**Kick-off: robotic gait trainer**

Rehabilitation hospitals need a machine that lets people relearn walking after a stroke or spinal injury without therapists moving their legs by hand. We will build a treadmill with overhead body-weight support and powered leg orthoses for hips and knees, about 10 a year. It is a premium product; safety and adjustability come before cost.

**Patients:** up to 140 kg, 1.4 to 2.0 m tall, pelvis 230 to 450 mm wide. Many arrive in wheelchairs up to 800 mm wide and must be lifted from the chair and brought to the walking position.

**Walking:** up to 0.8 m/s on a surface of at least 1.2 × 0.55 m. Hips move 40° forward and 25° back, knees 0 to 70°. Support must be adjustable up to 60 kg and follow 50 mm of vertical body movement. Clinics supply harnesses and foot lifters.

**Safety:** a stop or mains failure must neither drop the patient nor hold the legs rigid. Staff must be able to lower the patient without any power. A handrail must take 1,400 N downward at its tip. IEC 60601-1 and IEC 80601-2-78 apply.

**Room:** free-standing under a 3.0 m ceiling, within 4.5 × 3.0 m with every fitting swung to its worst position. Target mass is 1,000 kg. Supply is one 230 V, 16 A socket, 3 kW at most. Use is indoors, eight hours a day, with disinfectant wiping between patients.

**Staff:** therapists sit on both sides, close to the patient's feet. The patient watches a 40-inch screen (VESA 200 × 200); the operator has a 24-inch touch monitor (VESA 100).

We have the usual shop of a small medical-equipment builder: machining, sheet metal, welding, painting, upholstery, printing and electrical assembly, with outside suppliers for castings, mouldings, formed plastics, heat treatment, circuit boards and drives.

---

**What 140 kg and 2 m ask for**

I take the patient as 1.4 kN, anywhere along the rope's travel, on the belt, on a seat or on one handrail tip. By usual body proportions, heights of 1.4 to 2.0 m put the hip about 740 to 1,060 mm over the belt. One leg of the heaviest patient weighs about 22 kg, centred 0.45 m below the hip. Held straight at 40° it needs 22 × 9.81 × 0.45 × sin 40° = 62 N m, and the orthosis adds roughly 30.

**One tower behind the patient**

A four-post gantry would put two posts beside the patient, where therapists sit. I choose one tower behind and a boom over the belt. The rope's range, x = −1,570 to −670, lies between the outer feet at −1,900 and 500, so the hanging load cannot tip the machine.

The boom has two 60 × 140 × 3 beams. Braces shorten the free arm from about 1.65 to 1.03 m. At full reach the patient bends the pair to 1,400 × 1,035 / 82,600 = 18 MPa. Braces are there for stiffness: a free arm of 1.65 m would sag about four times as much.

**From wheelchair to belt**

With a fixed rope, the chair would have to roll on to the belt between the orthoses. A trolley with 900 mm of travel picks the patient up over the front deck instead. A self-locking Tr20 × 4 screw moves it.

The entry is 958 mm wide. A 1:12 ramp would be 1.94 m long and stretch the machine to 4.8 m, outside the bay. A short ramp at 14° would need strong attendants, and a chair could run back on them. The ramp is therefore 1.5 m long, about 6°.

**Lifting, and floating while walking**

The winch gives 137 N m at a 69 mm rope radius, or 1.99 kN before losses, against 1.4 kN. Its brake holds the patient. A hand crank, clipped to the rear door, reaches it through a bung in the side cover.

A winch alone follows footsteps poorly, so a spring unit sits in the rope. A 60 kg counterweight is the simple alternative, but a ±25 mm bounce at 1.5 steps a second would cost about 130 N of inertia force, with no means of correction, and add its mass. Two springs of about 10.7 N/mm act on a moving sheave, so the rope sees half their force. Compressed 65 mm they give 2 × 10.7 × 65 / 2 = 0.7 kN. A ball screw moves their upper plate at up to 250 mm/s to keep the force even; the bounce asks for about 120. Its motor has a holding brake.

Light support sets the upper plate's stop. The springs are fitted 5 mm short and need 25 mm more for 50 mm of body movement: 30 × 10.7 = 321 N, plus half the sheave slide's weight. With a stop at the fitted height the force would vary below roughly 350 N. The stop therefore lies 30 mm higher, and only the slide's weight is left, about 30 N on the rope. Without load the springs can then be 25 mm loose, so the bushes' collars reach 36 mm into them and keep them centred.

**Hip and knee drives in an 84 mm arm**

A motor and gear on the joint axis would be direct, but the motor alone is 90 mm long and the arm is 84 mm wide. I lay the hip's ball screw actuator along the pelvic arm and the knee's along the thigh, each working a 70 mm lever. One 0.55 N m servo type, with a 1.5:1 toothed belt, serves all four joints. The screw's lead is 4 mm at the hip and 5 mm at the knee.

At the worst lever angle the hip has 0.55 × 2.356 × 52.5 × 0.85 = 58 N m continuous and 173 peak. The straight-leg hold of about 92 N m is therefore a short load only. The knee has 40 N m continuous and 120 peak. Bending 52° in 0.39 s peaks near 210°/s, and the knee reaches at least 318. Ball screws can be driven backwards and the joints have no brakes, so the legs go slack on a fault.

With the lever square to the screw, the hip's peak rises to 1.65 × 2.356 × 70 × 0.85 = 231 N m. Two 8 mm dowels, 46 mm apart, carry it into the thigh: 231,000 / 46 = 5.0 kN each, or 100 MPa in shear. Their holes are reamed through hip shaft and thigh sleeve together, so these two pieces are replaced as a pair. The 32 × 24 thigh bar in 7075 sees about 67 MPa at an index hole. The hip shaft's keyed 20 mm end sees 16 × 231,000 / (π × 20³) = 147 MPa in shear before its keyways are counted; fatigue there and at the index holes is still to be worked out.

**Fitting different bodies**

A screw lift sets the hip 516 to 1,066 mm over the belt. Each arm then floats on two 190 mm links through ±12°, about 79 mm, with a 610 N gas spring carrying arm and leg. A float switch ends the lift's descent if a leg meets the belt.

A screw with right- and left-hand threads sets both arms together. With the hip pads' own 60 mm each, the pelvis can be 206 to 506 mm wide. Thighs adjust from 210 to 490 mm, and shanks by 140, in 20 mm steps. Square rods carry the cuffs so that they cannot twist.

**Treadmill and handrails**

The front roller gets 3.5 × 15.9 × 0.9 = 50 N m, about 1.1 kN at the belt. Deck friction and push-off of a heavy patient need perhaps 0.7 kN. The side covers step up into therapists' seats.

A handrail of 38 × 6 tube would see 1,400 × 672 / 4,206 = 224 MPa at its upright. S355 breaks at 470, 2.1 times this, and IEC 60601-1 asks 2.5. I take 42 × 6: 1,400 × 672 / 5,380 = 175 MPa, which leaves 2.7 times there; the bend below it needs a thicker wall, as the check shows. S235 breaks at 360 and would leave 2.1. A lever clamp sets the rail, and stop pins limit its height. Nothing limits its turn, and it can reach the moving legs: it needs a stop short of them. As the rail also slides, the stop must work at every height. That asks for a ridge along the upright, and for a clamp that lets the ridge pass and still grips; both have to be worked out.

**Ten a year: no hard tooling**

Frames are sawn S235 tube and laser-cut plate, welded. Welding distorts, so the rail and block seats of lift and trolley get raised pads or shallow lanes, milled and drilled afterwards. Most covers are 2 mm DC01, cut, bent or rolled. Arm and thigh plates are milled 6061 with bearing seats; levers are 7075 with broached keyways.

Leg covers are curved both ways, so they are vacuum-formed ABS halves, 2.5 mm thick. Handrail covers and belt guards are printed in PA12. Motors, screws, rails, bearings, load cells and electrical units are bought.

**Power and cables**

Mains passes a lockable switch, breaker, filter and 3 kVA isolating transformer. The panel behind the left tower cover holds nine drives. Corrugated hoses loop from tower to arms and thinner conduits go on to the legs, with keyed plugs at tower and arm. The stop circuit drops the contactor and the torque of all drives.

**Assembly and service**

Base and its covers come first, then tower, lift, winch, electrics and boom. The treadmill is lowered in and slid 90 mm back under the finished tower, and comes out the same way for a new belt. Cross unit, arms and legs follow, built on a bench. The left cover and rear door close last and come off by their own screws.

**Check against the brief**

- 140 kg: winch met, 1.99 kN before losses; the rope eye is rated 6 kN. Proof load to be tested.
- Height 1.4 to 2.0 m: met at the short end, not shown at 2.0 m. The raised spreader's pad is 2,060 mm over the belt and the thigh reaches 490 mm, but average proportions already ask for 0.245 × 2,000 = 490, and for 1,060 of the lift's 1,066 before shoe soles. How much more thigh bar and lift long legs need must be settled before release; with a tower 70 mm lower and a thigh 20 mm shorter, about 1.9 m would be the limit.
- Pelvis 230 to 450 mm: met, 206 to 506. The fitted cuffs, 130, 120 and 96 mm inside, suit average adults. Two more sets come in the box and slide on in their place: 100, 90 and 75 mm for children, 170, 150 and 120 mm for heavy patients. On narrow hips the legs stay apart, with thigh cuff centres 164 mm from each other at the narrowest setting of the arms. Whether walking can be relearned like that is to be tried with therapists; the children's cuffs, once drawn, can sit closer.
- Wheelchair 800 mm: width met, 958; the ramp of about 6° to be tested.
- Speed 0.8 m/s: met, about 0.9. Surface: met, 1,405 × 660 mm.
- Joint angles: met, hip 45° and 30°, knee 80°.
- Support up to 60 kg over 50 mm: met by calculation from about 3 kg up, with 0.7 kN over 60 mm at the top. Evenness to be tested.
- Stop, mains failure and lowering by hand: provided; to be tested.
- Handrail 1,400 N: the rail's straight upright holds by calculation, 175 MPa against 470 at break, 2.7 times. Its 80 mm bend misses the 2.5: the inner side sees about 1.2 times as much, 210 MPa, which leaves 2.2. The wall must grow from 6 to 8 mm, for about 185 MPa and just over 2.5 times; carrier, welds and clamp grip to be tested. A stop for its turn: missed.
- Ceiling: met, 2.50 m. Lifting the boom's hood on would take about 2.99 and leave 10 mm, so it slides on from the front.
- Bay: met, about 4.45 × 2.5 m with everything swung out.
- Free-standing: met, on six feet. On a handrail turned straight outward the patient tips with 1.4 × 0.55 = 0.8 kN m, against about 11.5 × 0.68 = 7.8 from the machine's own weight.
- Mass 1,000 kg: missed; I estimate 1,170, of which the ramp is about 60. Can the buyer accept that?
- 230 V, 3 kW: to be tested. The 48 V supply at full output and the belt motor already make 3.0 kW. The 24 V supply, the screen and the transformer's loss take up to 0.5, so the controller caps all drives together, with the 48 V supply's own loss, at 2.5 kW; at the cap it slows belt and legs alike.
- Therapists' seats: met, 1,360 × 200 mm on each side.
- Screens: met, VESA 200 and VESA 100.
- Clinics' harnesses and foot lifters: four shackles on the spreader and an eye below each knee take them; their fit is to be tried.
- Eight-hour duty and both standards: to be tested.
- Disinfection: paint and vinyl wipe clean. Bare foam and plain webbing would soak up fluids, so the foam of cuffs, back pad and hip pads gets a sprayed polyurethane skin all round, and the webbing a polyurethane coat. They remain the weak spot; how long they last is to be tested.
- Cost: not costed.

**Next**

1. Work out the handrail's turn stop and the clamp that goes with it; the model below has neither, and its release waits for them.
2. Get the buyer's word on the mass.
3. Draw the cuffs for children and heavy patients; the model below has only the fitted set.
4. Give the handrail its 8 mm wall; the model below still has 6, and its release waits for this too.
5. Settle how much more thigh bar and lift long legs need, also before release.

design.py (build123d, millimetres) builds the pieces and their assembly, and ends with product, the parts list, where each made piece names the folder of its shop programs. Part 1 of 8:

FILE: design.py
"""A gait trainer with a treadmill, a body weight support and two powered leg orthoses.

The patient faces -x; the patient's left is -y. Turned, repeated and bought pieces are built about their own axis;
the plates, tubes and covers of one assembly (frame, screen, arm, leg, actuator) share that assembly's origin.
"""
from collections import defaultdict
from contextlib import contextmanager
from functools import cache
from itertools import groupby
from math import acos, asin, atan2, cos, degrees, hypot, pi, radians, sin, sqrt, tan
from typing import NamedTuple

from build123d import *


class Section(NamedTuple):
    """A stock tube: w by h with its wall, or round (h = 0) with the diameter w."""
    w: float
    h: float
    wall: float
    corner: float = 1.5  # times the wall

    @property
    def r(self):
        return self.corner * self.wall


class Screws(NamedTuple):
    """Like screws: the way their heads face, and the spots where they bear."""
    kind: str
    d: float
    length: float
    way: tuple
    spots: list

    def both_sides(self):
        return self, self._replace(way=(self.way[0], -self.way[1], self.way[2]), spots=[(x, -y, z) for x, y, z in self.spots])

    def moved(self, place):
        return self._replace(way=turned(place, self.way), spots=[point(place, spot) for spot in self.spots])


def point(place, spot):
    return tuple(round(v, 4) + 0.0 for v in (place * Pos(*spot)).position)


def turned(place, way):
    return tuple(round(v, 6) + 0.0 for v in (place * Pos(*way)).position - place.position)


def facing(spot, way):
    return Plane(spot, z_dir=way).location


def polar(radius, angle, about=(0, 0)):
    return about[0] + radius * cos(radians(angle)), about[1] + radius * sin(radians(angle))


def bolt_circle(pcd, count=4, first=45):
    return [polar(pcd / 2, first + k * 360 / count) for k in range(count)]


UP, DOWN, FORE, AFT, LEFT, RIGHT = (0, 0, 1), (0, 0, -1), (-1, 0, 0), (1, 0, 0), (0, -1, 0), (0, 1, 0)
BOTH, SIDES = (-1, 1), ((-1, "left"), (1, "right"))
HERE = Location()
CAP, BUTTON, SUNK, GRUB, TAPPING = "ISO4762", "ISO7380", "ISO10642", "ISO4026", "TAPPING"
PITCH = {3: 0.5, 4: 0.7, 5: 0.8, 6: 1, 8: 1.25, 10: 1.5, 12: 1.75, 16: 2}
CLEARANCE = {3: 3.4, 4: 4.5, 4.2: 4.8, 5: 5.5, 6: 6.6, 8: 9, 10: 11, 12: 13.5, 16: 17.5}
CAP_HEAD = {3: 5.5, 4: 7, 5: 8.5, 6: 10, 8: 13, 10: 16, 12: 18, 16: 24}
BUTTON_HEAD = {3: 5.7, 4: 7.6, 4.2: 8, 5: 9.5, 6: 10.5, 8: 14}
SUNK_HEAD = 2.24  # times the thread
RIVET_NUT = {4: (6, 9), 5: (7, 10), 6: (9, 12)}  # diameter, and length as set; in walls that are too thin for a thread
KEY_SIZE = {3: 2.5, 4: 3, 4.2: 3, 5: 4, 6: 5, 8: 6, 10: 8, 12: 10, 16: 14}
STEEL, SHEET, GALVANISED, STAINLESS = "mild steel S235", "steel DC01", "galvanised steel DX51D", "stainless steel 304"
ALUMINIUM, HARD_ALUMINIUM, SHAFT_STEEL = "aluminium 6061-T6", "aluminium 7075-T6", "alloy steel 42CrMo4"
WHITE, GREY, BLACK, RED = "#f3f2ee paint", "#5b5f66 paint", "#17171a paint", "#c0182a plastic"
BRIGHT, ANODISED, ZINC, DARK = "stainless steel", "aluminium", "zinc steel", "#1b1b1e plastic"
SKIN = 2  # sheet of all covers
HOSE_D, CONDUIT_D, GROMMET = 28, 16, 3
PRESS = 0.02  # pins are m6, and their holes are reamed this much under size
STRONG_STEEL = "structural steel S355"
LEAD_IN = 0.5
SLIDE_PLAY = 0.2  # of a square rod in its broached or milled way

# Base
BASE_HALF, SIDE_IN, BASE_REAR = 700, 480, 742
SKIRT_LOW, BASE_TOP, BENCH_TOP = 25, 170, 220
BENCH_X = (-1580, -1485, -30, 60)  # the two steps of each side cover
NOSE_X, NOSE_R, REAR_R = -2100, (BASE_HALF - SIDE_IN) / 2, 130
REAR_X, SIDE_Y = BASE_REAR - REAR_R, (BASE_HALF + SIDE_IN) / 2
CROSS_TUBE, MAIN_RAIL, OUTER_RAIL, BENCH_RAIL, SILL = Section(60, 30, 3), Section(60, 100, 4), Section(40, 120, 3), Section(40, 70, 3), Section(80, 80, 5)
FRAME_LOW = 28
RAIL_LOW = FRAME_LOW + CROSS_TUBE.h
RAIL_TOP, OUTER_TOP = RAIL_LOW + MAIN_RAIL.h, FRAME_LOW + OUTER_RAIL.h
RAIL_Y, RAIL_X = 440, (-2085, 738)
RAIL_IN, OUTER_Y = RAIL_Y - MAIN_RAIL.w / 2, BASE_HALF - SKIN - OUTER_RAIL.w / 2
POST_X, POST_Y = (122, 698), 280  # the tower's four posts
POLE = (-1970, -585)
BELT_MOTOR_X = -1685
CROSS_X = (POLE[0], BELT_MOTOR_X, -1150, -620, POST_X[0], 580)
FOOT_X, FOOT_PLATE = (-1900, -620, 500), 12
TREAD, RAMP_SEAM, RAMP_KNEE, RAMP_TIP = 4, -2053, -2095, (-3595, 10)
TREAD_TOP, TREAD_HALF = RAIL_TOP + TREAD, SIDE_IN - 1
RAMP_SLOPE = degrees(atan2(TREAD_TOP - RAMP_TIP[1], RAMP_KNEE - RAMP_TIP[0]))
GRIP_STRIP, GRIP_PITCH, GRIP_COUNT = (50, 930, 1), 104, 14
SEAT_X, SEAT_SIZE, SEAT_R, SEAT_EDGE = -770, (1360, 200, 44), 40, 12
SEAT_BOARD, VINYL = 18, 1
SILL_PAD, TOWER_FOOT = 20, 15
POLE_FLANGE = (150, 12)
SKIRT_SCREWS = Screws(BUTTON, 5, 12, LEFT, [(x, -BASE_HALF, z) for x, high in ((-2040, 135), (-1785, None), (-1525, 135), (-1155, 188), (-755, 188), (-355, 188), (-5, 135), (325, 135), (565, 135)) for z in (57, high) if z])
DECK_FRONT, NIP_GUARD_X, PROP_Y = -1410, -5, SIDE_IN + 45
DECK_RIB, DECK_RIB_X = (8, 670, 35), (-1500, -1770, -1900)
NIP_GUARD_SCREWS = Screws(BUTTON, 6, 16, UP, [(8, s * RAIL_Y, TREAD_TOP) for s in BOTH])
STRIP_SCREWS = Screws(BUTTON, 6, 16, UP, [(x, -RAIL_Y, TREAD_TOP) for x in (-1350, -900, -450, -20)])
FRONT_DECK_SCREWS = Screws(BUTTON, 6, 16, UP, [(x, s * RAIL_Y, TREAD_TOP) for x in (-2010, -1730, -1450) for s in BOTH])
RAMP_SCREWS = Screws(BUTTON, 6, 16, UP, [(-2068, y, TREAD_TOP) for y in (-340, 0, 340)])
SEAT_SCREWS = Screws(TAPPING, 4.2, 16, DOWN, [(x, y, -SKIN) for x in (-600, 600) for y in (-45, 45)])  # from the seat's middle
POLE_SCREWS = Screws(CAP, 10, 30, UP, [(POLE[0] + x, POLE[1] + y, BASE_TOP + POLE_FLANGE[1]) for x, y in bolt_circle(126)])
TOWER_BOLTS = Screws(CAP, 16, 40, UP, [(POST_X[0], y, RAIL_TOP + TOWER_FOOT) for y in (-352, -190, 190, 352)])
TOWER_DOWEL = (POST_X[0], 100, RAIL_TOP + TOWER_FOOT)
TO_REAR_POSTS = Pos(POST_X[1] - POST_X[0], 0, 0)

# Treadmill
BELT_WIDTH, BELT_THICK, BELT_GAP = 660, 2, 4
ROLLER, ROLLER_HALF, ROLLER_X, ROLLER_Z = Section(90, 0, 4), 340, (-1440, 20), 109
HUB_FLANGE, HUB_LENGTH = 5, 30
ROLLER_BEARING = (25, 33.6, 52, 15)  # 6205: bore, inner ring, outside, width
SCREEN_CABLE_PORT = (POLE[0] + 115, POLE[1], BASE_TOP)
AXLE_D, AXLE_HALF, AXLE_SCREW_Y = 30, RAIL_IN - 2, 397
AXLE_ANGLE, ANGLE_LENGTH, TRACKING_GAP, TRACKING_ROD, TRACKING_PORT = (60, 40, 7), 26, 15, 665, 20
DECK, DECK_X, DECK_HALF = 18, (-1385, -35), 395
DECK_TOP = ROLLER_Z + ROLLER.w / 2
MOUNT, MOUNT_X, MOUNT_Y, LEDGE = (30, 20), (-1280, -750, -220), 375, 8
LEDGE_TOP = DECK_TOP - DECK - MOUNT[1]
DECK_SCREWS = Screws(SUNK, 8, 25, UP, [(x, s * MOUNT_Y, DECK_TOP) for x in MOUNT_X for s in BOTH])
FRONT_AXLE_SCREWS = Screws(CAP, 8, 30, AFT, [(ROLLER_X[0] + ROLLER_BEARING[0] / 2 + AXLE_ANGLE[2], s * AXLE_SCREW_Y, ROLLER_Z) for s in BOTH])
REAR_ANGLES = [(x + ROLLER_X[1] - ROLLER_X[0] + TRACKING_GAP, y, z) for x, y, z in FRONT_AXLE_SCREWS.spots]
TRACKING_SEATS = [(POST_X[1] - SILL.w / 2 + SILL.wall, y, z) for _, y, z in REAR_ANGLES]  # inside the rear sill
ROLLER_TEETH, BELT_MOTOR_TEETH, PULLEY_WIDTH, MOTOR_HUB, DRIVE_BELT, BELT_GEAR = 35, 22, 42, (40, 9), (36, 2.5), 10  # 8M; the belt bears 3 kN for good, and the motor's rated torque pulls 1.25
ROLLER_PULLEY_D, MOTOR_PULLEY_D = (round(teeth * 8 / pi - 1.6, 1) for teeth in (ROLLER_TEETH, BELT_MOTOR_TEETH))
ROLLER_PULLEY_SCREWS = Screws(CAP, 6, 25, UP, [(x, y, 12) for x, y in bolt_circle(67)])  # from the hub's face
BELT_MOTOR_Y, BELT_MOTOR_PILOT, MOTOR_BRACKET, TAKE_UP = 322, 50, 8, (-3, 5)
MOTOR_KEY = (6, 2.5, (12, 45))  # DIN 6885: width, height over the shaft, ends
BELT_MOTOR_SCREWS = Screws(CAP, 6, 20, UP, [(x, y, MOTOR_BRACKET) for x, y in bolt_circle(76)])  # from the motor's face
BELT_MOTOR_AT = facing((BELT_MOTOR_X, BELT_MOTOR_Y, ROLLER_Z), RIGHT)

# Guides and screw drives, shared by lift, trolley, unloader and pelvic width
GUIDE_WIDTH, GUIDE_HEIGHT, BLOCK_HEIGHT, BLOCK_SIZE = 20, 17.5, 30, (77, 44)  # HGH20
GUIDE_PITCH, GUIDE_END, SHORT_GUIDE, LONG_GUIDE = 60, 20, 880, 1060
BLOCK_HOLES = [(x, y) for x in (-18, 18) for y in (-16, 16)]
GUIDE_PAD, PAD_SHOULDER, LANE, LANE_PLAY = (30, 5), 3, 2, 3  # seats of rails and blocks, milled after welding
SWITCH, SWITCH_GAP, OVERRUN = (30, 10, 20), 3, 2  # a limit switch senses the side of a block, and trips so far past the range
SWITCH_ASIDE = BLOCK_SIZE[1] / 2 + SWITCH_GAP + SWITCH[1] / 2
SWITCH_SCREWS = Screws(CAP, 3, 25, UP, [(x, 0, SWITCH[2]) for x in (-10, 10)])
SCREW_D, JOURNAL_D, STUB_D = 20, 15, 12
THRUST_BEARING = (15, 22, 35, 16)  # 3202
HOUSING_D, HOUSING_LENGTH, HOUSING_BORE, THRUST_SHOULDER = 82, 82, 32, 30
TAB_WASHER, TAB_SLOT, THREAD_END = 1, (4, 1.5), 25  # MB2: its thickness; width and depth of the slot for its inner tab
COUPLING_D, COUPLING_HUB, COUPLING_GAP = 30, 11, 13  # jaw coupling of size 14: no shaft enters the gap between its hubs
SERVO_SIDE, SERVO_PILOT, SERVO_PCD, SERVO_SHAFT, SERVO_FLANGE = 60, 50, 70, 14, 8  # 60 mm servo face
SERVO_REACH, SERVO_LENGTH = 30, 200  # of its shaft, and of its case
SERVO_TIP = HOUSING_LENGTH - SERVO_REACH
STUB_END = SERVO_TIP - COUPLING_GAP
STUB_KEY, SERVO_KEY = (4, 1.5, (STUB_END - 12, STUB_END)), (5, 2, (SERVO_TIP, SERVO_TIP + 20))  # width, height over the shaft, ends
SERVO_SCREWS = Screws(CAP, 5, 100, UP, [(x, y, HOUSING_LENGTH + SERVO_FLANGE) for x, y in bolt_circle(SERVO_PCD)])
NUT_BODY, NUT_FLANGE = (32, 30), (52, 8)
NUT_SCREWS = Screws(CAP, 5, 16, UP, [(x, y, NUT_FLANGE[1]) for x, y in bolt_circle(42)])
BALL_NUT_BODY, BALL_NUT_FLANGE, BALL_NUT_FLATS = (36, 41), (58, 10), 44  # 20 x 5 flange nut, DIN 69051-5 form B
UNLOADER_NUT_SCREWS = Screws(CAP, 6, 25, UP, [(*polar(47 / 2, end + angle), BALL_NUT_FLANGE[1]) for end in (0, 180) for angle in (-45, 0, 45)])
PLATE = 10  # most brackets

# Tower
TOWER_X, TOWER_HALF, TOWER_R = (20, 740), 455, 70
PLINTH_TOP, SHOULDER_Z, ROOF_HALF, ROOF_Z = 318, 2345, 245, 2490
SLOT_Y, SLOT_WIDTH, DOOR_HALF, DOOR_LOW = 170, 20, 280, 390
VENT_COUNT, VENT_PITCH, VENT_WIDTH, LOW_VENT_Z, ROOF_VENT, ROOF_VENT_AT = 28, 20, 9, (370, 478), 150, 110
VENT_X = [sum(TOWER_X) / 2 - 15 + (k - (VENT_COUNT - 1) / 2) * VENT_PITCH for k in range(VENT_COUNT)]
POST, REAR_POST, BAR = Section(80, 80, 4), Section(80, 80, 3), Section(60, 60, 4)
POST_LOW, POST_TOP, HEAD_PLATE, POST_OUT = RAIL_TOP + TOWER_FOOT, 2315, 20, POST_Y + POST.w / 2
POST_FACE = POST_X[0] - POST.w / 2
FRONT_BAR_Z, SIDE_BAR_Z = (260, 380, 1687, 1867, 2075), (360, 1250, 1900)
SHELF_LOW, SHELF = SIDE_BAR_Z[0] + BAR.h / 2, 8
CENTRE_PANEL_SCREWS = Screws(BUTTON, 5, 12, FORE, [(TOWER_X[0], s * 135, z) for z in FRONT_BAR_Z[1:4] for s in BOTH])
COVER_FRONT_SCREWS = Screws(BUTTON, 5, 12, FORE, [(TOWER_X[0], -305, z) for z in FRONT_BAR_Z[:2] + FRONT_BAR_Z[4:]])
COVER_REAR_SCREWS = Screws(BUTTON, 5, 12, AFT, [(TOWER_X[1], -POST_Y - 20, z) for z in (245, 420, 1300, 2250)])
DOOR_SCREWS = Screws(BUTTON, 5, 12, AFT, [(TOWER_X[1], s * (POST_Y - 20), z) for z in (490, 1370, 2250) for s in BOTH])
SLEEVE_D, MOUNT_Y_SPAN, MOUNT_Z = 20, (-287, -185), (1648, 1906)
MOUNT_SCREWS = Screws(CAP, 10, 30, FORE, [(TOWER_X[0] - PLATE, -y, z) for y in (200, 245) for z in FRONT_BAR_Z[2:4]])  # handrail mounts
HOSE_Y, HOSE_Z = 100, 1777
STOP_AT, SOCKET_AT, GLAND_AT = (180, TOWER_HALF, 1070), (160, TOWER_HALF, 570), (TOWER_X[1], -150, 240)
MAINS_SWITCH_AT, RATING_PLATE, RATING_PLATE_AT = (TOWER_X[1], -70, 245), (150, 90, 1), (370, TOWER_HALF, 250)

# Pelvic lift
LIFT_TRAVEL, LIFT_X, LIFT_PLATE_Z, LIFT_GUIDE_Z, LIFT_LEAD, LIFT_SCREW = (-370, 180), 125, 1702, 740, 4, 810
CROSS_Z, CARRIAGE, CARRIAGE_SIZE, LIFT_BLOCK_Z = 1290, 12, (610, 290), (1175, 1385)
CARRIAGE_BACK = POST_FACE - GUIDE_PAD[1] - BLOCK_HEIGHT + LANE
CARRIAGE_CLAMPING = [(CARRIAGE_BACK, y, sum(LIFT_BLOCK_Z) / 2 + z) for y in (-220, 220) for z in (-120, 120)]  # screws hold the plate by these holes while it is milled
CROSS_BACK, FIN, FIN_HEIGHT = -2, 12, 200
CROSS_BEAM = 12
FIN_SCREWS = Screws(CAP, 6, 30, FORE, [(CROSS_BACK - CROSS_BEAM, s * SLOT_Y, CROSS_Z + z) for s in BOTH for z in (-55, -25, 25, 55)])
LIFT_GUIDES = [Plane((POST_FACE - GUIDE_PAD[1], s * POST_Y, LIFT_GUIDE_Z), x_dir=UP, z_dir=FORE).location for s in BOTH]
LIFT_DRIVE_AT = Pos(LIFT_X, 0, LIFT_PLATE_Z)
LIFT_NUT_AT = Pos(LIFT_X, 0, CROSS_Z) * Rot(180, 0, 0)
LIFT_SWITCHES = [Plane((POST_FACE, SWITCH_ASIDE - POST_Y, z + end + s * (BLOCK_SIZE[0] / 2 + OVERRUN)), x_dir=UP, z_dir=FORE).location for s, z, end in zip(BOTH, LIFT_BLOCK_Z, LIFT_TRAVEL)]
LIFT_OVERRUN, LIFT_LUG, LUG_NOSE = 5, (110, 36, 12), (26, 8)  # four lugs on the posts stop the carriage plate behind the switches: length, height, thickness; the nose's length and rise
LIFT_RANGE = [end + s * LIFT_OVERRUN for s, end in zip(BOTH, LIFT_TRAVEL)]
LIFT_LUGS = [[Pos(CARRIAGE_BACK - (CARRIAGE + LUG_NOSE[0]) / 2, k * (POST_Y - (POST.w + LIFT_LUG[2]) / 2), sum(LIFT_BLOCK_Z) / 2 + s * CARRIAGE_SIZE[1] / 2 + end) * Rot(90 + 90 * s, 0, 0) for k in BOTH]
             for s, end in zip(BOTH, LIFT_RANGE)]

# Hoist and unloader
ROPE_D, SHEAVE_ROOT, SHEAVE_D, SHEAVE_WIDTH, SHEAVE_DROP = 8, 89, 116, 24, 62  # the rims run too close to their plates for the rope to jump out
ROPE_R = (SHEAVE_ROOT + ROPE_D) / 2
JOINT_BEARING = (20, 27, 42, 12)  # 6004
SHEAVE_BEARING = (20, 29, 47, 20.6)  # 3204
JOINT_SEAT = JOINT_BEARING[2] - PRESS  # N7
CHEEK, CHEEK_GAP, CHEEK_WIDTH = 8, 40, 60
ROPE_KEEPER = Screws(CAP, 6, 65, LEFT, [(0, -CHEEK_GAP / 2 - CHEEK, -SHEAVE_DROP - 1)])
SHEAVE_BOLT = Screws(CAP, 12, 75, LEFT, [(0, -CHEEK_GAP / 2 - CHEEK, 0)])
PIN_FLANGE = 6
LOAD_PIN_SCREWS = Screws(CAP, 6, 14, LEFT, [(x, -CHEEK_GAP / 2 - CHEEK - PIN_FLANGE, 0) for x in (-20, 20)])
HOIST_X, HOIST_Y, HOIST_PLATE_X, HOIST_RIB = 410, 70, (250, 600), (8, 40)
ROD_D, ROD_LENGTH, ROD_SPAN, ROD_COLLAR, UNLOADER_Z, UNLOADER_PLATE, UNLOADER_HALF = 20, 406, 203, 14, 900, 20, (135, 35)
ROD_X = [HOIST_X + s * ROD_SPAN / 2 for s in BOTH]
BUSH_SEAT, BUSH_FLANGE, SPRING_SEAT = 25, 36, (51, 3)
SPRING_D, SPRING_WIRE, SPRING_COILS, SPRING_FREE, SPRING_FITTED = 50, 6, 14, 200, 195
FLOAT_TRAVEL, PRELOAD_TRAVEL, PRELOAD_RISE, UNLOADER_LEAD, UNLOADER_SCREW, FLOAT_BUFFER = 40, 50, 30, 5, 300, (50, 40, 6)  # the upper plate's way down and up from the fitted height
SPRING_LOW = UNLOADER_Z + UNLOADER_PLATE - SPRING_SEAT[1]
UPPER_PLATE_Z = SPRING_LOW + SPRING_FITTED - SPRING_SEAT[1]
UNLOADER_TOP = UNLOADER_Z + ROD_LENGTH + UNLOADER_PLATE
UNLOADER_DRIVE_AT, UNLOADER_NUT_AT = Pos(HOIST_X, 0, UNLOADER_TOP), Pos(HOIST_X, 0, UPPER_PLATE_Z + UNLOADER_PLATE)
ROD_SCREWS = [Screws(CAP, 10, 40, way, [(x, 0, z) for x in ROD_X]) for way, z in ((DOWN, UNLOADER_Z - UNLOADER_PLATE), (UP, UNLOADER_TOP))]
UNLOADER_SCREWS = Screws(CAP, 8, 30, RIGHT, [(x + dx, HOIST_Y + PLATE, z) for x in ROD_X for dx in (-13, 13) for z in (UNLOADER_Z - UNLOADER_PLATE / 2, UNLOADER_TOP - UNLOADER_PLATE / 2)])
SPRING_GAUGE_AT, GAUGE_SCREWS = Pos(HOIST_X - 62, -25, UPPER_PLATE_Z + UNLOADER_PLATE), Screws(CAP, 4, 30, UP, [(x, 0, 22) for x in (-10, 10)])
FLOAT_TOP = UNLOADER_Z + UNLOADER_PLATE + FLOAT_TRAVEL
DRUM_D, DRUM_FLANGE, DRUM_WIDTH, DRUM_FACE_Y = 130, (170, 6), 84, 56
DRUM_R = (DRUM_D + ROPE_D) / 2
FIXED_SHEAVE, MOVING_SHEAVE = (HOIST_X + 2 * ROPE_R, 0, 1740), (HOIST_X, 0, UNLOADER_Z - SHEAVE_DROP)
DRUM_AT = (FIXED_SHEAVE[0] + ROPE_R - DRUM_R, DRUM_FACE_Y, 600)
WINCH_AT = facing(DRUM_AT, LEFT)
WINCH_SEAT = DRUM_FACE_Y - HOIST_Y - PLATE
WINCH_SCREWS = Screws(CAP, 8, 25, DOWN, [(x, y, WINCH_SEAT - 14) for x, y in bolt_circle(130, 6, 0)])
DRUM_SCREWS = Screws(CAP, 8, 25, UP, [(x, y, 14) for x, y in bolt_circle(60, 6, 0)])
CRANK, CRANK_HEXAGON, CLIP_STANDOFF, BUNG_D = (240, 100, 12), 12, 12, 32  # reach, radius, rod
CRANK_AT, BUNG_AT = (TOWER_X[1] + CLIP_STANDOFF, 100, 1150), (DRUM_AT[0], TOWER_HALF, DRUM_AT[2])

# Boom
BOOM_HALF, BOOM_SEAM, BOOM_KNEE, BRACE_ANGLE = 210, -1720, -535, 30
BEAM, BEAM_Y, BOOM_FLANGE = Section(60, 140, 3), 170, 15
BEAM_LOW, BEAM_IN = ROOF_Z - BEAM.h, BEAM_Y - BEAM.w / 2
BRACE_END = TOWER_X[0] + SKIN - PLATE
BRACE_LENGTH = (BRACE_END - BOOM_KNEE) / cos(radians(BRACE_ANGLE))
BRACE_AT = Pos(BOOM_KNEE, -BEAM_Y, BEAM_LOW) * Rot(0, BRACE_ANGLE, 0)
BOOM_NOTCH_Z, HOOD_END = 2028, TOWER_X[0] - 1
ROPE_SLOT, ROPE_X, TROLLEY_TRAVEL = (-1600, -650), -1485, (-85, 815)
BOOM_BOLTS = Screws(CAP, 16, 35, UP, [(POST_X[0], y, BEAM_LOW) for y in (-222, -110, 110, 222)])
BOOM_DOWEL = (POST_X[0], 40, BEAM_LOW)
BRACE_SCREWS = Screws(CAP, 10, 25, FORE, [(BRACE_END, s * 90, FRONT_BAR_Z[4]) for s in BOTH])
ROOF_SCREWS = Screws(BUTTON, 5, 12, UP, [(x, s * BEAM_Y, ROOF_Z + SKIN) for x in (-1600, -850, -100, 120, 640) for s in BOTH])
BELLY_SCREWS = Screws(BUTTON, 5, 12, DOWN, [(x, s * BEAM_Y, BEAM_LOW - SKIN) for x in (-1645, -1215, -700) for s in BOTH])
SLOPE_SCREWS = Screws(BUTTON, 5, 12, DOWN, [(x, 0, -SKIN) for x in (220, 540)])  # along a brace
TROLLEY_LOW, TROLLEY, TROLLEY_HALF, TROLLEY_GUIDE_Y, GUIDE_LEDGE, LEDGE_EAR = 2470, 10, 60, 112, (50, 12), (65, 20)
TROLLEY_SHEAVE, HEAD_SHEAVE = (ROPE_X + ROPE_R, 0, TROLLEY_LOW - SHEAVE_DROP), (HOIST_X - 2 * ROPE_R, 0, TROLLEY_LOW - SHEAVE_DROP)
TROLLEY_MIDWAY, LEDGE_FACE = TROLLEY_SHEAVE[0] + sum(TROLLEY_TRAVEL) / 2, TROLLEY_LOW + 2 * LANE - BLOCK_HEIGHT
TROLLEY_GUIDE_X = TROLLEY_MIDWAY - LONG_GUIDE / 2
TROLLEY_GUIDES = [Pos(TROLLEY_GUIDE_X, s * TROLLEY_GUIDE_Y, LEDGE_FACE - LANE) for s in BOTH]
BOTH_LEDGES = HERE, Pos(2 * TROLLEY_MIDWAY, 0, 0) * Rot(0, 0, 180)  # each carries the switch and the stop pin of one end
TROLLEY_SWITCH = Pos(TROLLEY_SHEAVE[0] + TROLLEY_TRAVEL[0] - BLOCK_SIZE[0] / 2 - OVERRUN, SWITCH_ASIDE - TROLLEY_GUIDE_Y, LEDGE_FACE)
TROLLEY_STOP = (TROLLEY_SHEAVE[0] + TROLLEY_TRAVEL[0] - TROLLEY_HALF - 2 * OVERRUN - 6, SWITCH_ASIDE - TROLLEY_GUIDE_Y, LEDGE_FACE - GUIDE_LEDGE[1] + 50)
HOIST_GAUGE_AT = Plane((ROPE_X - 20, 0, TROLLEY_LOW), x_dir=RIGHT, z_dir=DOWN).location  # it sees the spreader through the slot, and ends the hoist's rise
TROLLEY_SCREW_AT, TROLLEY_DRIVE_X, TROLLEY_SCREW = (-55, 2405), -510, 1100
JOURNAL_FLOAT = 5  # the screw's far end is free by this much either way in the welded nose web
TROLLEY_DRIVE_AT = Plane((TROLLEY_DRIVE_X, *TROLLEY_SCREW_AT), x_dir=UP, z_dir=AFT).location
TROLLEY_NUT_AT = Plane((TROLLEY_SHEAVE[0] + TROLLEY_HALF, *TROLLEY_SCREW_AT), x_dir=UP, z_dir=AFT).location

# Spreader
SPREADER_Z, SPREADER_TURN, SPREADER_LENGTH, SPREADER_D, SPREADER_PAD = 2208, 42, 450, 36, 84
YOKE, HOOK_SPAN, HOOK_DROP, HOIST_TRAVEL = 6, 76, 34, (-50, 1070)
EYE_SEAT, EYE_FACE, EYE_STUD, EYE_WASHER = 22, SPREADER_D / 2 - 4, 45, 2  # spot faces for the eye and its locking nut: diameter, and distance from the axis
SHACKLE_HALF, SHACKLE_WIRE = 10, 6
SHACKLE_PIN = Screws(CAP, 6, 35, AFT, [(SHACKLE_HALF + SHACKLE_WIRE / 2, 0, 0)])
SPREADER_SCREWS = Screws(BUTTON, 8, 25, AFT, [(SPREADER_LENGTH / 2 + YOKE, 0, z) for z in (-8, 8)])

# Electrics
PANEL, PANEL_X, PANEL_Z = 3, (200, 620), (330, 1930)
PANEL_FACE = -POST_OUT - PANEL
PANEL_SCREWS = Screws(CAP, 6, 16, LEFT, [(x, PANEL_FACE, z) for x in (230, 590) for z in SIDE_BAR_Z])
DIN_RAIL, DIN_ROWS = (400, 35, 7.5), (700, 920, 1130, 1420, 1680)  # TS 35
DIN_SCREWS = Screws(BUTTON, 5, 12, LEFT, [(HOIST_X + s * 188, PANEL_FACE - 1, z) for s in BOTH for z in DIN_ROWS])
FAN_AT, TRANSFORMER_AT = (HOIST_X, PANEL_FACE, 500), (400, -190, SHELF_LOW + SHELF)
FAN_SCREWS = Screws(CAP, 4, 35, LEFT, [(FAN_AT[0] + x, PANEL_FACE - 25, FAN_AT[2] + z) for x, z in bolt_circle(148.5)])
TRANSFORMER_BOLT = Screws(CAP, 10, 110, UP, [(*TRANSFORMER_AT[:2], TRANSFORMER_AT[2] + 100)])
EARTH_STUD, EARTH_STUDS = 14, {"tower": ((600, -230, SHELF_LOW + SHELF), UP), "base": ((POST_X[1] - SILL.w / 2, -200, 100), FORE), "door": ((TOWER_X[1] - SKIN, -200, 530), FORE),
                               "left cover": ((645, SKIN - TOWER_HALF, 560), RIGHT), "right cover": ((645, TOWER_HALF - SKIN, 560), LEFT), "plinth": ((645, SKIN - TOWER_HALF, 260), RIGHT)}
TERMINAL_Y, DUCT_X, PANEL_WAY_D = PANEL_FACE - 40, (215, 630), 44
PANEL_WAYS = [(x, PANEL_FACE, z) for x, z in ((300, 610), (260, 1810), (380, 1810), (540, 1810), (540, 610))]

# Operator's station
STATION_X, STATION_Z, STATION_FLANGE, STATION_STUB, STATION_TUBE, STATION_SLEEVE = 490, SIDE_BAR_Z[1], 8, Section(40, 40, 4), Section(40, 0, 3), Section(53, 0, 6)
STATION_SCREWS = Screws(CAP, 8, 20, RIGHT, [(STATION_X + x, TOWER_HALF + STATION_FLANGE, STATION_Z - 10 + z) for x in (-42, 42) for z in (-42, 42)])
STATION_PORT = (STATION_X + 85, TOWER_HALF, STATION_Z + 20)
MONITOR, MONITOR_Z, MONITOR_POST_Y, MONITOR_PLATE, MONITOR_PLATE_HALF = (540, 330, 45), 1460, 770, 5, 60
MONITOR_BACK = MONITOR_POST_Y + STATION_SLEEVE.w / 2 + MONITOR_PLATE
STATION_SLEEVE_Z, STATION_KNOB_Z, STATION_SWING = (1345, 1505), 1425, 40
STATION_AT = Pos(STATION_X, MONITOR_POST_Y, 0) * Rot(0, 0, STATION_SWING) * Pos(-STATION_X, -MONITOR_POST_Y, 0)
STATION_RANGE = 180 - degrees(atan2(MONITOR_PLATE_HALF, STATION_SLEEVE.w / 2) + asin(STATION_TUBE.w / 2 / hypot(MONITOR_PLATE_HALF, STATION_SLEEVE.w / 2)))  # the plate's edge meets the arm
MONITOR_SCREWS = Screws(CAP, 4, 12, LEFT, [(STATION_X + x, MONITOR_BACK - MONITOR_PLATE, MONITOR_Z + z) for x in (-50, 50) for z in (-50, 50)])  # VESA 100
TRAY, TRAY_Y, TRAY_Z = (520, 3), (MONITOR_BACK + 10, MONITOR_BACK + 220), 1200

# Cross unit
CROSS_HALF, CROSS_FRONT, CROSS_HEIGHT = 442, -130, 256
CROSS_FACE, CROSS_LOW, CROSS_TOP = CROSS_BACK - CROSS_BEAM, CROSS_Z - CROSS_HEIGHT / 2, CROSS_Z + CROSS_HEIGHT / 2
WIDTH_GUIDES = [Plane((CROSS_FACE, -SHORT_GUIDE / 2, CROSS_Z + s * 85), x_dir=RIGHT, z_dir=FORE).location for s in BOTH]
WIDTH_SCREW_AT, WIDTH_TRAVEL, WIDTH_LEAD = (-82, CROSS_Z + 2), (-20, 70), 4  # the stop pins end it before the cuffs can meet; with the hip pads' own setting the pelvis is 206 to 506 wide
ARM_Y, FORK, ARM_PLATE = 380, 64, 10  # FORK: between the plates of an arm or a thigh
ARM_HALF = FORK / 2 + ARM_PLATE
SLIDER_BACK = CROSS_FACE - BLOCK_HEIGHT
WIDTH_STOPS = [(CROSS_FACE - 38, s * (ARM_Y - WIDTH_TRAVEL[1] - ARM_HALF - 6), CROSS_Z - 48) for s in BOTH]
END_SCREWS = Screws(SUNK, 6, 25, LEFT, [(CROSS_BACK - CROSS_BEAM / 2, -CROSS_HALF - PLATE, CROSS_Z + z) for z in (-108, 0, 108)])
TIE_D, TIE_SCREW = 16, Screws(BUTTON, 8, 25, LEFT, [(-80, -CROSS_HALF - PLATE, CROSS_Z + 88)])
LID_SCREWS = [Screws(BUTTON, 4, 12, way, [(CROSS_BACK - CROSS_BEAM / 2, y, z) for y in (-400, -120, 120, 400)]) for way, z in ((UP, CROSS_TOP + SKIN), (DOWN, CROSS_LOW - SKIN))]
HANDWHEEL_D = 100
WIDTH_SHIM, WIDTH_PLAY = 1, 0.2  # at each shoulder of the width screw
WIDTH_SHOULDER = CROSS_HALF - WIDTH_PLAY - WIDTH_SHIM

# Back support
BACK_BEAM, BACK_BEAM_Z, BACK_POST_X, BACK_POST_D = 40, CROSS_Z + 48, -400, 25
BACK_BEAM_SCREWS = Screws(CAP, 8, 30, AFT, [(CROSS_BACK, 0, BACK_BEAM_Z + z) for z in (-11, 11)])
BACK_BLOCK, BACK_ROD_Z, BACK_ROD, BACK_KNOB_X = ((-470, -378), (1140, 1215)), 1160, (20, 225), -447  # the rod is square: side, length
BACK_POST_Z, BACK_STEP = (BACK_BLOCK[1][1] - 25, BACK_BEAM_Z + BACK_BEAM / 2), 20
BACK_POST_SCREWS = Screws(CAP, 6, 20, LEFT, [(BACK_POST_X, -BACK_BEAM / 2, z) for z in (BACK_POST_Z[0] + 12, BACK_BEAM_Z)])
BACK_X, BACK_HALF, BACK_Z, BACK_SHEET, BACK_PAD = -548, 65, (1090, 1290), 3, 25  # the cuffs of the shortest thigh swing through under its lower edge
BACK_TRAVEL, DIMPLE, KNOB_TURNS = (-40, BACK_BLOCK[0][0] - BACK_X - BACK_SHEET), (5, 3), (4, 19)  # the knob frees the rod, and leaves its thread
BACK_STOP_SCREW = Screws(CAP, 6, 10, DOWN, [(BACK_BLOCK[0][1] - BACK_TRAVEL[0] + CAP_HEAD[6] / 2, 0, BACK_ROD_Z - BACK_ROD[0] / 2)])
STRAP_WIDTH, STRAP_X, STRAP_FOLD, STRAP_END, STRAP_PLATE = 50, BACK_X + 7, 610, 890, (20, 3)
STRAP_SCREWS = Screws(BUTTON, 5, 16, LEFT, [(STRAP_X + STRAP_WIDTH * share, -BACK_HALF - SKIN - STRAP_PLATE[1], BACK_Z[0] + 35) for share in (0.25, 0.75)])

# Pelvic arm, about its own middle plane
HIP, LEG_Y, HIP_FLEXION, HIP_RANGE, KNEE_RANGE = (-712, 1042), 282, 7, (-30, 45), (0, 80)
ARM_TOP = [(-690, 1132), (-640, 1136, 80), (-505, 1196, 80), (-285, 1391, 60), (-137, 1391)]
HIP_BOSS = 30
ARM_BELLY = [(-137, 1197), (-190, 1197, 40), (-415, 1058, 80), (-672, 1038, 20), (-694, HIP[1] - HIP_BOSS, 24), (HIP[0], HIP[1] - HIP_BOSS)]
ARM_NOSE = [ARM_BELLY[-1], (-765, HIP[1] - HIP_BOSS, 24), (-790, 1124, 36), ARM_TOP[0]]  # it closes the arm round the hip's lever
ARM_SLOT = (6, 32, 6)  # in the top, behind the nose: from, to, width
ARM_SIDE, SIDE_SCREW_INSET, HIP_CAP = 1.5, 9, (44, 5)
PIVOT_X, LINK, PIVOT_Z, LINK_HALF, FLOAT_ANGLE = -112, 190, (1250, 1335), 14, 12
LINK_WIDTH, LINK_BUSH = FORK - 0.8, 20  # a link keeps its end play between the slider's welded and coated cheeks; the length of its bushes
PIVOT_D, GAS_EYE, GAS_TUBE, STANDOFF_D = 12, 20, 135, 16
PIVOT_PIN, PIN_FLAT, PIN_KEEPER = (-41, 49), 3.5, (14, 100, 3)  # a pin's ends, from outboard to inboard, and the floor of its slot; the keeper's width, length and thickness
KEEPER_SCREWS = Screws(BUTTON, 5, 12, LEFT, [(-PIN_FLAT - PIN_KEEPER[0] / 2, -ARM_HALF - PIN_KEEPER[2], sum(PIVOT_Z) / 2 + z) for z in (-20, 20)])  # from the pins' x
LINK_STOP_X = -240
LINK_STOP_RISE = (LINK_STOP_X - PIVOT_X + LINK) * tan(radians(FLOAT_ANGLE)) + (LINK_HALF + STANDOFF_D / 2) / cos(radians(FLOAT_ANGLE))
ARM_STANDOFFS = [(LINK_STOP_X, PIVOT_Z[1] + LINK_STOP_RISE), (LINK_STOP_X, PIVOT_Z[0] - LINK_STOP_RISE), (-375, 1270), (-330, 1138), (-605, 1062)]
HOSE_PORT_X, CONDUIT_PORT_X = -205, -570
HOSE_THREAD, CONDUIT_THREAD = 36, 22
FLOAT_SWITCH_AT = Pos(PIVOT_X - LINK, FORK / 2, PIVOT_Z[0]) * Rot(0, FLOAT_ANGLE, 0) * Pos(98, 0, -LINK_HALF - 6) * Rot(90, 0, 0)
BOARD, BOARD_AT, BOARD_HOLES, BOARD_SPACER = (60, 50, 1.6), (-352, 1200), [(x, y) for x in (-26, 26) for y in (-21, 21)], 5
BOARD_PLUGS = {"hip load cell": (-26, 7), "knee load cell": (-26, -7), "hip encoder": (25, 4), "knee encoder": (25, -10)}  # from the board's middle

# Ball screw actuator of hip and knee, from its trunnions toward its eye
LEVER, LEVER_THICK, LEVER_HUB, LEVER_EYE, EYE_PIN, BALL_WIDTH = 70, 25.4, 22, 13, 8, 12
LEVER_KEY, KEY_SEAT, KEYWAY = (6, 25), 3.5, 2.8  # DIN 6885, two to a lever: side and length; depths in shaft and hub
HIP_LEVER_LEAN, KNEE_LEVER_RISE = 10, 40
LEVER_FORK, HIP_FORK, KNEE_FORK = BALL_WIDTH + 0.2, 46, -30  # the fork's width, and where its floor lies in each lever
ACTUATOR_SHUT, HIP_ACTUATOR, HIP_ACTUATOR_RISE, KNEE_TRUNNION = 248, 292, 10, (-95, 292)
BODY_THICK, MOTOR_X, MOTOR_D, MOTOR_FACE, TRUNNION_D = 20, 52.3, 52, -4, 10
BODY_HALF, TRUNNION_SEAT, TRUNNION_COLLAR, TRUNNION_BUSH, MOTOR_PILOT, BELT_TAKE_UP = 29, 20, 26, 8, 22, 1
MOTOR_PLUG, PULLEY_KEY, SHOE = (83, 72), (2, 0.8, (-28, -16)), (40, 8)
SPINDLE_D, SPINDLE_END, STOP_RING, SPINDLE_BEARING = 12, 150, (14.5, 3), (10, 16, 30, 14)  # 3200
HIP_LEAD, KNEE_LEAD, LEG_TORQUE, LEG_RPM, LEG_EFFICIENCY = 4, 5, (0.55, 1.65), 7000, 0.85  # the motor's rated and peak N m
SPINDLE_TEETH, MOTOR_TEETH, PULLEY_Z, LEG_BELT = 30, 20, (-30.5, -13.5), (15, 1.5)  # HTD 3M
SPINDLE_PULLEY_D, LEG_PULLEY_D = (round(teeth * 3 / pi - 0.76, 1) for teeth in (SPINDLE_TEETH, MOTOR_TEETH))
RETAINER, BALL_NUT_Z, PUSH_TUBE_Z, PUSH_TUBE_D, LOAD_CELL = 3, 18, (54, 190), 22, (24, 22)
RETAINER_SCREWS = Screws(BUTTON, 4, 12, UP, [(x, y, BODY_THICK / 2 + RETAINER) for x in (-16, 16) for y in (-18, 18)])
LEG_MOTOR_SCREWS = Screws(BUTTON, 4, 12, DOWN, [(MOTOR_X + x, y, -BODY_THICK / 2) for x, y in bolt_circle(38)])
BALL_NUT_SCREWS = Screws(CAP, 4, 16, DOWN, [(x, y, PUSH_TUBE_Z[0] - 8) for x, y in bolt_circle(31)])
SHOE_SCREWS = Screws(CAP, 4, 16, UP, [(0, s * 15.5, PUSH_TUBE_Z[0] + 10 + SHOE[1]) for s in BOTH])
GUARD_LOW, GUARD_WALL, GUARD_EAR = -40, 2, 4
GUARD_SCREWS = Screws(BUTTON, 4, 12, DOWN, [(x, y, -BODY_THICK / 2 - GUARD_EAR) for x, y, _ in RETAINER_SCREWS.spots if x < 0])
PULLEY_SCREW = Screws(GRUB, 3, 4, AFT, [(8, 0, sum(PULLEY_Z) / 2)])
HIP_EYE = polar(LEVER, 90 + HIP_LEVER_LEAN, HIP)
HIP_TRUNNION, KNEE_EYE = polar(HIP_ACTUATOR, HIP_ACTUATOR_RISE, HIP_EYE), polar(LEVER, 180 - KNEE_LEVER_RISE)
READER_R, READER_SIZE, HIP_READER, KNEE_READER = 29.5, (11, 22, 10), 10, 90
HIP_LEVER_ENDS, BUFFER_D, BUFFER_ALONG = [90 + HIP_LEVER_LEAN + HIP_FLEXION - angle for angle in HIP_RANGE], 20, 42
HIP_STOPS = [polar(LEVER_EYE + BUFFER_D / 2, angle - s * 90, polar(BUFFER_ALONG, angle, HIP)) for s, angle in zip(BOTH, HIP_LEVER_ENDS)]

# Leg: the sleeve about the hip, all else about the knee; +y is outboard on the right leg
THIGH, THIGH_RANGE, THIGH_STEP = 350, (210, 490), 20
PLUNGER_PULL = 7
SHORTEST_LEGS = {f"{name} {part}": setting for part, setting in (("plunger", PLUNGER_PULL), ("thigh", THIGH_RANGE[0] - THIGH)) for _, name in SIDES}  # the lowest hip height is a child's
THIGH_BAR, THIGH_BAR_Z, THIGH_STOP_Z = (32, 24), (31, 450), 440
SLEEVE_HALF, SLEEVE_Z, SLEEVE_BACK, SLEEVE_CAP, PLUNGER_Z, PLUNGER_D = 34, (-114, 32), 26, 6, -80, 6
SLEEVE_FACE = -THIGH_BAR[1] / 2 - 0.1
HIP_FLANGE, FLANGE_DOWELS = (72, 8), [(0, SLEEVE_BACK - 8, s * 23) for s in BOTH]  # the dowels carry the hip's torque; their holes are reamed through sleeve and flange together, and the two stay a pair
SLEEVE_SCREWS = [Screws(SUNK, 6, length, LEFT, [(x, SLEEVE_FACE - SLEEVE_CAP, z) for x in (-25, 25) for z in rows]) for length, rows in ((50, (-14, 14)), (20, (-102,)))]
YOKE_Z = (38, THIGH_RANGE[0] + SLEEVE_Z[0])
THIGH_PLATE_BACK, THIGH_STANDOFF = -42, (-54, 310)
COVER_OUTLINE = [(-12, -20), (-10, 100), (-10, 220), (-14, 330), (-50, 380), (-120, 392), (-185, 368), (-214, 305), (-218, 205), (-200, 120), (-162, 50), (-143, -15), (-128, -72), (-84, -103), (-34, -84)]
COVER_ROWS, COVER_WALL, COVER_BACK = [(0.5, 0), (20, 2), (36, 8), (46, 18), (51, 29), (53, 40)], 2.5, -38  # rows: from the seam, inset
COVER_HALF = COVER_ROWS[-1][0]
LEG_COVER_SCREWS = Screws(BUTTON, 4, 20, LEFT, [(x, -COVER_HALF, z) for x, z in ((-66, 275), (-68, 150))])

COVER_TIE, COVER_TIE_DEPTH, COVER_TIE_SHARES = (32, 10, 2), 4, (0.585, 0.77)  # two strips inside the front tie the halves together; their places, as shares of the seam
COVER_TIE_SCREWS = Screws(SUNK, 3, 6, UP, [(0, -10, -0.8)])  # from the seam, z outward
CONDUIT_PORT, PORT_TILT, SADDLE_D, SADDLE_GRIP, GLAND_THREAD = (-122, -18, 393), 10, 30, 10, 18  # two saddles give the conduit's fitting flat seats on the cover's crown
CONDUIT_AT = Pos(*CONDUIT_PORT) * Rot(PORT_TILT, 0, 0)
LEG_BACK_SCREWS = Screws(BUTTON, 4, 12, AFT, [(THIGH_PLATE_BACK + SKIN, s * (ARM_HALF - ARM_PLATE / 2), z) for s in BOTH for z in (140, 290)])
SHANK_TUBE, SHANK_TUBE_Z, SHANK_TAIL, SHANK_KNOB_Z, SHANK_TRAVEL = Section(32, 32, 3), (-285, -30), -285, -205, 140
TAIL_WIDTH, TAIL_CHAMFER = 25.7, 1.5
SHANK_STEP, SHANK_PLUNGER_Z, SHANK_BOSS = 20, -75, (22, 15)  # an index plunger locks the length; its boss: diameter, height
THIGH_CUFF, CALF_CUFF, ANKLE_CUFF, CUFF_Y = 65, 60, 48, 142  # radii inside the padding, and how far inboard as set; of the set of cuffs the adult's are fitted
HOOP, HOOP_Z, LINER, CUFF_FLAT, CUFF_STRAP_Z, STRAP_GAP = 2, (-8, 58), 8, 12, (18, 56), 20  # heights from the middle of the cuff's bar
CUFF_ROD, CUFF_ROD_LENGTH, CUFF_GROOVE, GROOVE_SIZE, CUFF_BAR, CALF_BAR = 16, 170, (35, 150), (9, 1.5), 230, 38  # square rod; its groove, from the root, takes the knob's tip
CUFF_KNOB, CUFF_BLOCK, THIGH_ROD_Z, ANKLE_Z = (8, 20), 32, 68, -262
CALF_BOW, CALF_BOW_Z, CALF_BLOCK_AT = Section(20, 0, 2), -140, (-200, -42)
BAR_GROOVE, CUFF_SLIDER = (158, 214), 40  # each cuff is set sideways along a bar or, at the calf, a rail
CALF_RAIL_Y, CALF_RAIL, RAIL_GROOVE = 102, 86, (16, 72)
PAD_AT, PAD_BLOCK_Y, PAD_KNOB_Y, PAD_ROD, PAD_GROOVE = (SLEEVE_HALF + CUFF_BLOCK / 2, -19), (-26, 6), -16, 80, (6, 74)  # the hip pad's rod slides sideways behind the sleeve; -y is inboard
PAD_PLATE, PAD_THICK, PAD_Z = 3, 20, (-70, SLEEVE_Z[1])
PAD_SCREWS = Screws(CAP, 5, 40, AFT, [(SLEEVE_HALF + CUFF_BLOCK, -2, PAD_AT[1] + z) for z in (-22, 22)])

# Handrails, drawn on the left
CARRIER_TUBE, CARRIER_BEND, CARRIER_SPAN = Section(45, 0, 5), 80, 200
MOUNT_WEB, MOUNT_FRONT = 15, -160
HANDRAIL_X, HANDRAIL_Y, CLAMP_Z = -622, 555, 1532
CARRIER_PATH = [(-70, MOUNT_Y_SPAN[0], 1877), (-70, -HANDRAIL_Y, 1877, CARRIER_BEND), (-255, -HANDRAIL_Y, 1877, CARRIER_BEND), (-485, -HANDRAIL_Y, CLAMP_Z + CARRIER_SPAN / 2, CARRIER_BEND), (-590, -HANDRAIL_Y, CLAMP_Z + CARRIER_SPAN / 2)]
MOUNT_COVER_SCREWS = Screws(BUTTON, 4, 12, LEFT, [(-15, MOUNT_Y_SPAN[0] - 3, z) for z in (1735, 1820)])
CLAMP_COVER, PRINT_WALL, CLAMP_BACK = (-60, 80, 45, 153, 20), 3, 67  # about the rail: front, rear, half width, half height, edge radius
CLAMP_BLOCK, CLAMP_SLIT, CLAMP_SCREW_X = (-50, 32, 60), 4, -35  # front, half width, half height
CLAMP_PLAY, CLAMP_RELIEF, CLAMP_EAR = 0.3, (28, 8), (27, 8)  # the relief: its middle and its floor; the ear: half width, thickness
CLAMP_PLATE_HIGH = CLAMP_COVER[3] - PRINT_WALL - 0.5  # half height; it leaves room for the printed cover's shrinkage
CLAMP_SCREWS = Screws(CAP, 8, 25, AFT, [(CLAMP_BACK + PLATE, y, z) for y in (-17, 17) for z in (-35, 35)])
CLAMP_COVER_SCREWS = Screws(BUTTON, 4, 12, LEFT, [(CLAMP_BACK + PLATE / 2, -CLAMP_COVER[2], z) for z in (-45, 45)])
HANDRAIL, HANDRAIL_BEND, HANDRAIL_SWING = Section(42, 0, 6), 80, (-30, 50)
HANDRAIL_PATH = [(0, 0, 193), (0, 0, -524, HANDRAIL_BEND), (-420, 0, -524, HANDRAIL_BEND), (-660, 125, -424)]
HANDRAIL_PIN, HANDRAIL_STOPS = (6, 50), (181, -395)
HANDRAIL_SET = {-1: (0, 18), 1: (77, 0)}  # as set: raised, turned outward
STOP_BOX_X = -258

# Screen, about its pole and facing the patient
SCREEN_SWING = 77
POLE_TUBE, POLE_TOP, COLLAR, COLLAR_SPIGOT = Section(100, 0, 3), 820, (110, 38), 130
SWIVEL_TUBE, SWIVEL_Z = Section(66, 0, 3), (715, 1125)
SWING_TUBE, SWING_Z, SWING_HEADING, SWING_STUB, SWING_X, SWING_END = Section(60, 0, 3), 1085, 142, 110, -335, 725
SWING_PIN_D, SWING_PIN_R, SWING_MIDDLE = 12, 22, 40  # a pin across the swivel tube meets two pins in the collar's floor
SWING_PINS = [(*polar(SWING_PIN_R, SWING_MIDDLE + s * 90), SWIVEL_Z[0] + 20) for s in BOTH]
SWING_CROSS_PIN = (32.5, 0, SWIVEL_Z[0] + 12)
SCREEN_RANGE = [SWING_MIDDLE + s * degrees(acos(SWING_PIN_D / SWING_PIN_R)) for s in BOTH]
SCREEN, SCREEN_AT = (895, 575, 25, 65), (-280, 580, 1482)  # width, height, depth at the rim and in the middle
SCREEN_BACK, SCREEN_PLATE = SCREEN_AT[0] - SCREEN[3], 4
SCREEN_SCREWS = Screws(CAP, 6, 14, FORE, [(SCREEN_BACK - SCREEN_PLATE, SCREEN_AT[1] + y, SCREEN_AT[2] + z) for y in (-100, 100) for z in (-100, 100)])  # VESA 200
CRADLE, CRADLE_GAP, RUNG_D, RUNGS = 8, 232, 25, [(-432, 1480), (-446, 1330), (-418, 1190)]
RUNG_SCREWS = Screws(BUTTON, 8, 20, LEFT, [(x, -CRADLE_GAP / 2 - CRADLE, z) for x, z in RUNGS])
CRADLE_FLANGE, CABLE_CLIP, CLIP_AT = (96, 6), (12, 1, 18), (SWING_X - 45, 1240)  # the clip holds the conduit's end: width, band, from the conduit to the screw
CLIP_SCREW = Screws(BUTTON, 4, 10, LEFT, [(CLIP_AT[0] - CABLE_CLIP[2], -CRADLE_GAP / 2 - CRADLE - 2 * CABLE_CLIP[1], CLIP_AT[1])])
CLIP_Y = -CRADLE_GAP / 2 - CRADLE - CABLE_CLIP[1] - CONDUIT_D / 2 - 0.1
CRADLE_SCREWS = Screws(BUTTON, 6, 12, LEFT, [(x, -CRADLE_GAP / 2 - CRADLE - CRADLE_FLANGE[1], z) for x, z in (polar(39.5, 60 * k, (SWING_X, SWING_Z)) for k in range(6))])


# ---------------------------------------------------------------- sketches and features

MIDDLE, LOW, HIGH = ((Align.CENTER, Align.CENTER, z) for z in (Align.CENTER, Align.MIN, Align.MAX))
CUT, KEEP = Mode.SUBTRACT, Mode.INTERSECT


def level(z):
    """Sketch in (x, y); extrudes upward."""
    return Plane.XY.offset(z)


def side(y):
    """Sketch in (x, z); extrudes toward -y."""
    return Plane.XZ.offset(-y)


def front(x):
    """Sketch in (y, z); extrudes toward +x."""
    return Plane.YZ.offset(x)


def rounded(corners, closed=True):
    """Lines and tangent arcs through corners (u, v) or (u, v, radius), in two or three dimensions as Vectors."""
    spots = [c[0] if isinstance(c[0], Vector) else Vector(c[0], c[1]) for c in corners]
    radii = [c[1] if isinstance(c[0], Vector) else c[2] if len(c) > 2 else 0 for c in corners]
    turns = []
    for k, (spot, radius) in enumerate(zip(spots, radii)):
        if not radius:
            turns.append((spot, None, spot))
            continue
        back, on = (spots[k - 1] - spot).normalized(), (spots[(k + 1) % len(spots)] - spot).normalized()
        half = acos(back.dot(on)) / 2
        turns.append((spot + back * (radius / tan(half)), spot + (back + on).normalized() * (radius / sin(half) - radius), spot + on * (radius / tan(half))))
    edges = []
    for k, (start, crown, end) in enumerate(turns):
        if crown is not None:
            edges.append(Edge.make_three_point_arc(start, crown, end))
        following = turns[(k + 1) % len(turns)][0]
        if (closed or k + 1 < len(turns)) and (following - end).length > 1e-5:
            edges.append(Edge.make_line(end, following))
    return edges


def sketch_on(plane, edges):
    face = Face(Wire(edges))
    return plane * (face if face.normal_at().Z > 0 else -face)


def outline(plane, corners):
    """A closed sketch through corners (u, v) or (u, v, radius)."""
    return sketch_on(plane, rounded(corners))


def rectangle(plane, u0, u1, v0, v1, radius=0):
    return outline(plane, [(u0, v0, radius), (u1, v0, radius), (u1, v1, radius), (u0, v1, radius)])


def circle(plane, d, at=(0, 0)):
    return plane * (Pos(*at) * Face(Wire.make_circle(d / 2)))


def square(plane, width, at=(0, 0)):
    return rectangle(plane, at[0] - width / 2, at[0] + width / 2, at[1] - width / 2, at[1] + width / 2)


def wrapped(plane, discs):
    """The outline that a belt takes round discs (u, v, radius), listed counter-clockwise."""
    touch = []
    for (u0, v0, r0), (u1, v1, r1) in zip(discs, discs[1:] + discs[:1]):
        touch.append(degrees(atan2(v1 - v0, u1 - u0) - acos((r0 - r1) / hypot(u1 - u0, v1 - v0))))
    edges = []
    for k, (u, v, r) in enumerate(discs):
        come, go, after = touch[k - 1], touch[k - 1] + (touch[k] - touch[k - 1]) % 360, discs[(k + 1) % len(discs)]
        edges.append(Edge.make_three_point_arc(*(polar(r, a, (u, v)) for a in (come, (come + go) / 2, go))))
        edges.append(Edge.make_line(polar(r, go, (u, v)), polar(after[2], go, after[:2])))
    return sketch_on(plane, edges)


def beside(path, by):
    """The open path that runs parallel to a path, on its left."""
    spots = [Vector(c[0], c[1]) for c in path]
    ways = [(b - a).normalized() for a, b in zip(spots, spots[1:])]
    shifted = []
    for corner, spot, come, go in zip(path, spots, ways[:1] + ways, ways + ways[-1:]):
        normal = Vector(-come.Y - go.Y, come.X + go.X) / (1 + come.dot(go))
        radius = corner[2] - by * (1 if come.cross(go).Z > 0 else -1) if len(corner) > 2 and corner[2] else 0
        shifted.append(((spot + normal * by).X, (spot + normal * by).Y, radius))
    return shifted


def bent(plane, path, thickness):
    """The section of a bent or rolled sheet: one face follows the path, and the metal lies on its left."""
    return outline(plane, path + beside(path, thickness)[::-1])


def tube(plane, section, at=(0, 0)):
    """The section of a stock tube."""
    if not section.h:
        return circle(plane, section.w, at) - circle(plane, section.w - 2 * section.wall, at)
    outer, inner = (rectangle(plane, at[0] - section.w / 2 + t, at[0] + section.w / 2 - t, at[1] - section.h / 2 + t, at[1] + section.h / 2 - t, section.r - t) for t in (0, section.wall))
    return outer - inner


def turn(corners):
    """Revolves the half section (radius, z) about Z."""
    revolve(outline(Plane.XZ, corners), Axis.Z)


def block(x0, x1, y0, y1, z0, z1, mode=Mode.ADD):
    with Locations(((x0 + x1) / 2, (y0 + y1) / 2, (z0 + z1) / 2)):
        Box(abs(x1 - x0), abs(y1 - y0), abs(z1 - z0), mode=mode)


def boss(spots, way, d, height):
    with Locations(*(facing(spot, way) for spot in spots)):
        Cylinder(d / 2, height, align=LOW)


def bore(spots, way, d, depth, lead_in=0):
    """Holes whose mouths lie at the spots and face that way."""
    with Locations(*(facing(spot, way) for spot in spots)):
        Cylinder(d / 2, depth, align=HIGH, mode=CUT)
        if lead_in:
            Cone(d / 2, d / 2 + lead_in, lead_in, align=HIGH, mode=CUT)


def clear(*patterns):
    """Clearance holes."""
    for s in patterns:
        bore(s.spots, s.way, CLEARANCE[s.d], s.length + 3, (SUNK_HEAD * s.d - CLEARANCE[s.d]) / 2 if s.kind == SUNK else 0)


def tap(*patterns):
    """Tapped holes, four pitches deeper than their screws reach."""
    for s in patterns:
        bore(s.spots, s.way, s.d, s.length + 4 * PITCH[s.d])


def rivet_holes(*patterns):
    for s in patterns:
        bore(s.spots, s.way, RIVET_NUT[s.d][0], s.length + 4)


def key(d, sizes, play=0, ends=None, x=0):
    """A parallel key on the +y side of a shaft; with play, its keyway."""
    width, over, along = sizes
    block(x - width / 2, x + width / 2, 0, d / 2 + over + play, *(ends or along), CUT if play else Mode.ADD)


def bend_tube(section, path):
    """Sweeps a round tube or rod along a path of corners (x, y, z) or (x, y, z, radius)."""
    line = Wire(rounded([(Vector(*c[:3]), c[3] if len(c) > 3 else 0) for c in path], closed=False))
    start = Plane(path[0][:3], z_dir=Vector(*path[1][:3]) - Vector(*path[0][:3]))
    sweep(tube(start, section) if section.wall else circle(start, section.w), line)
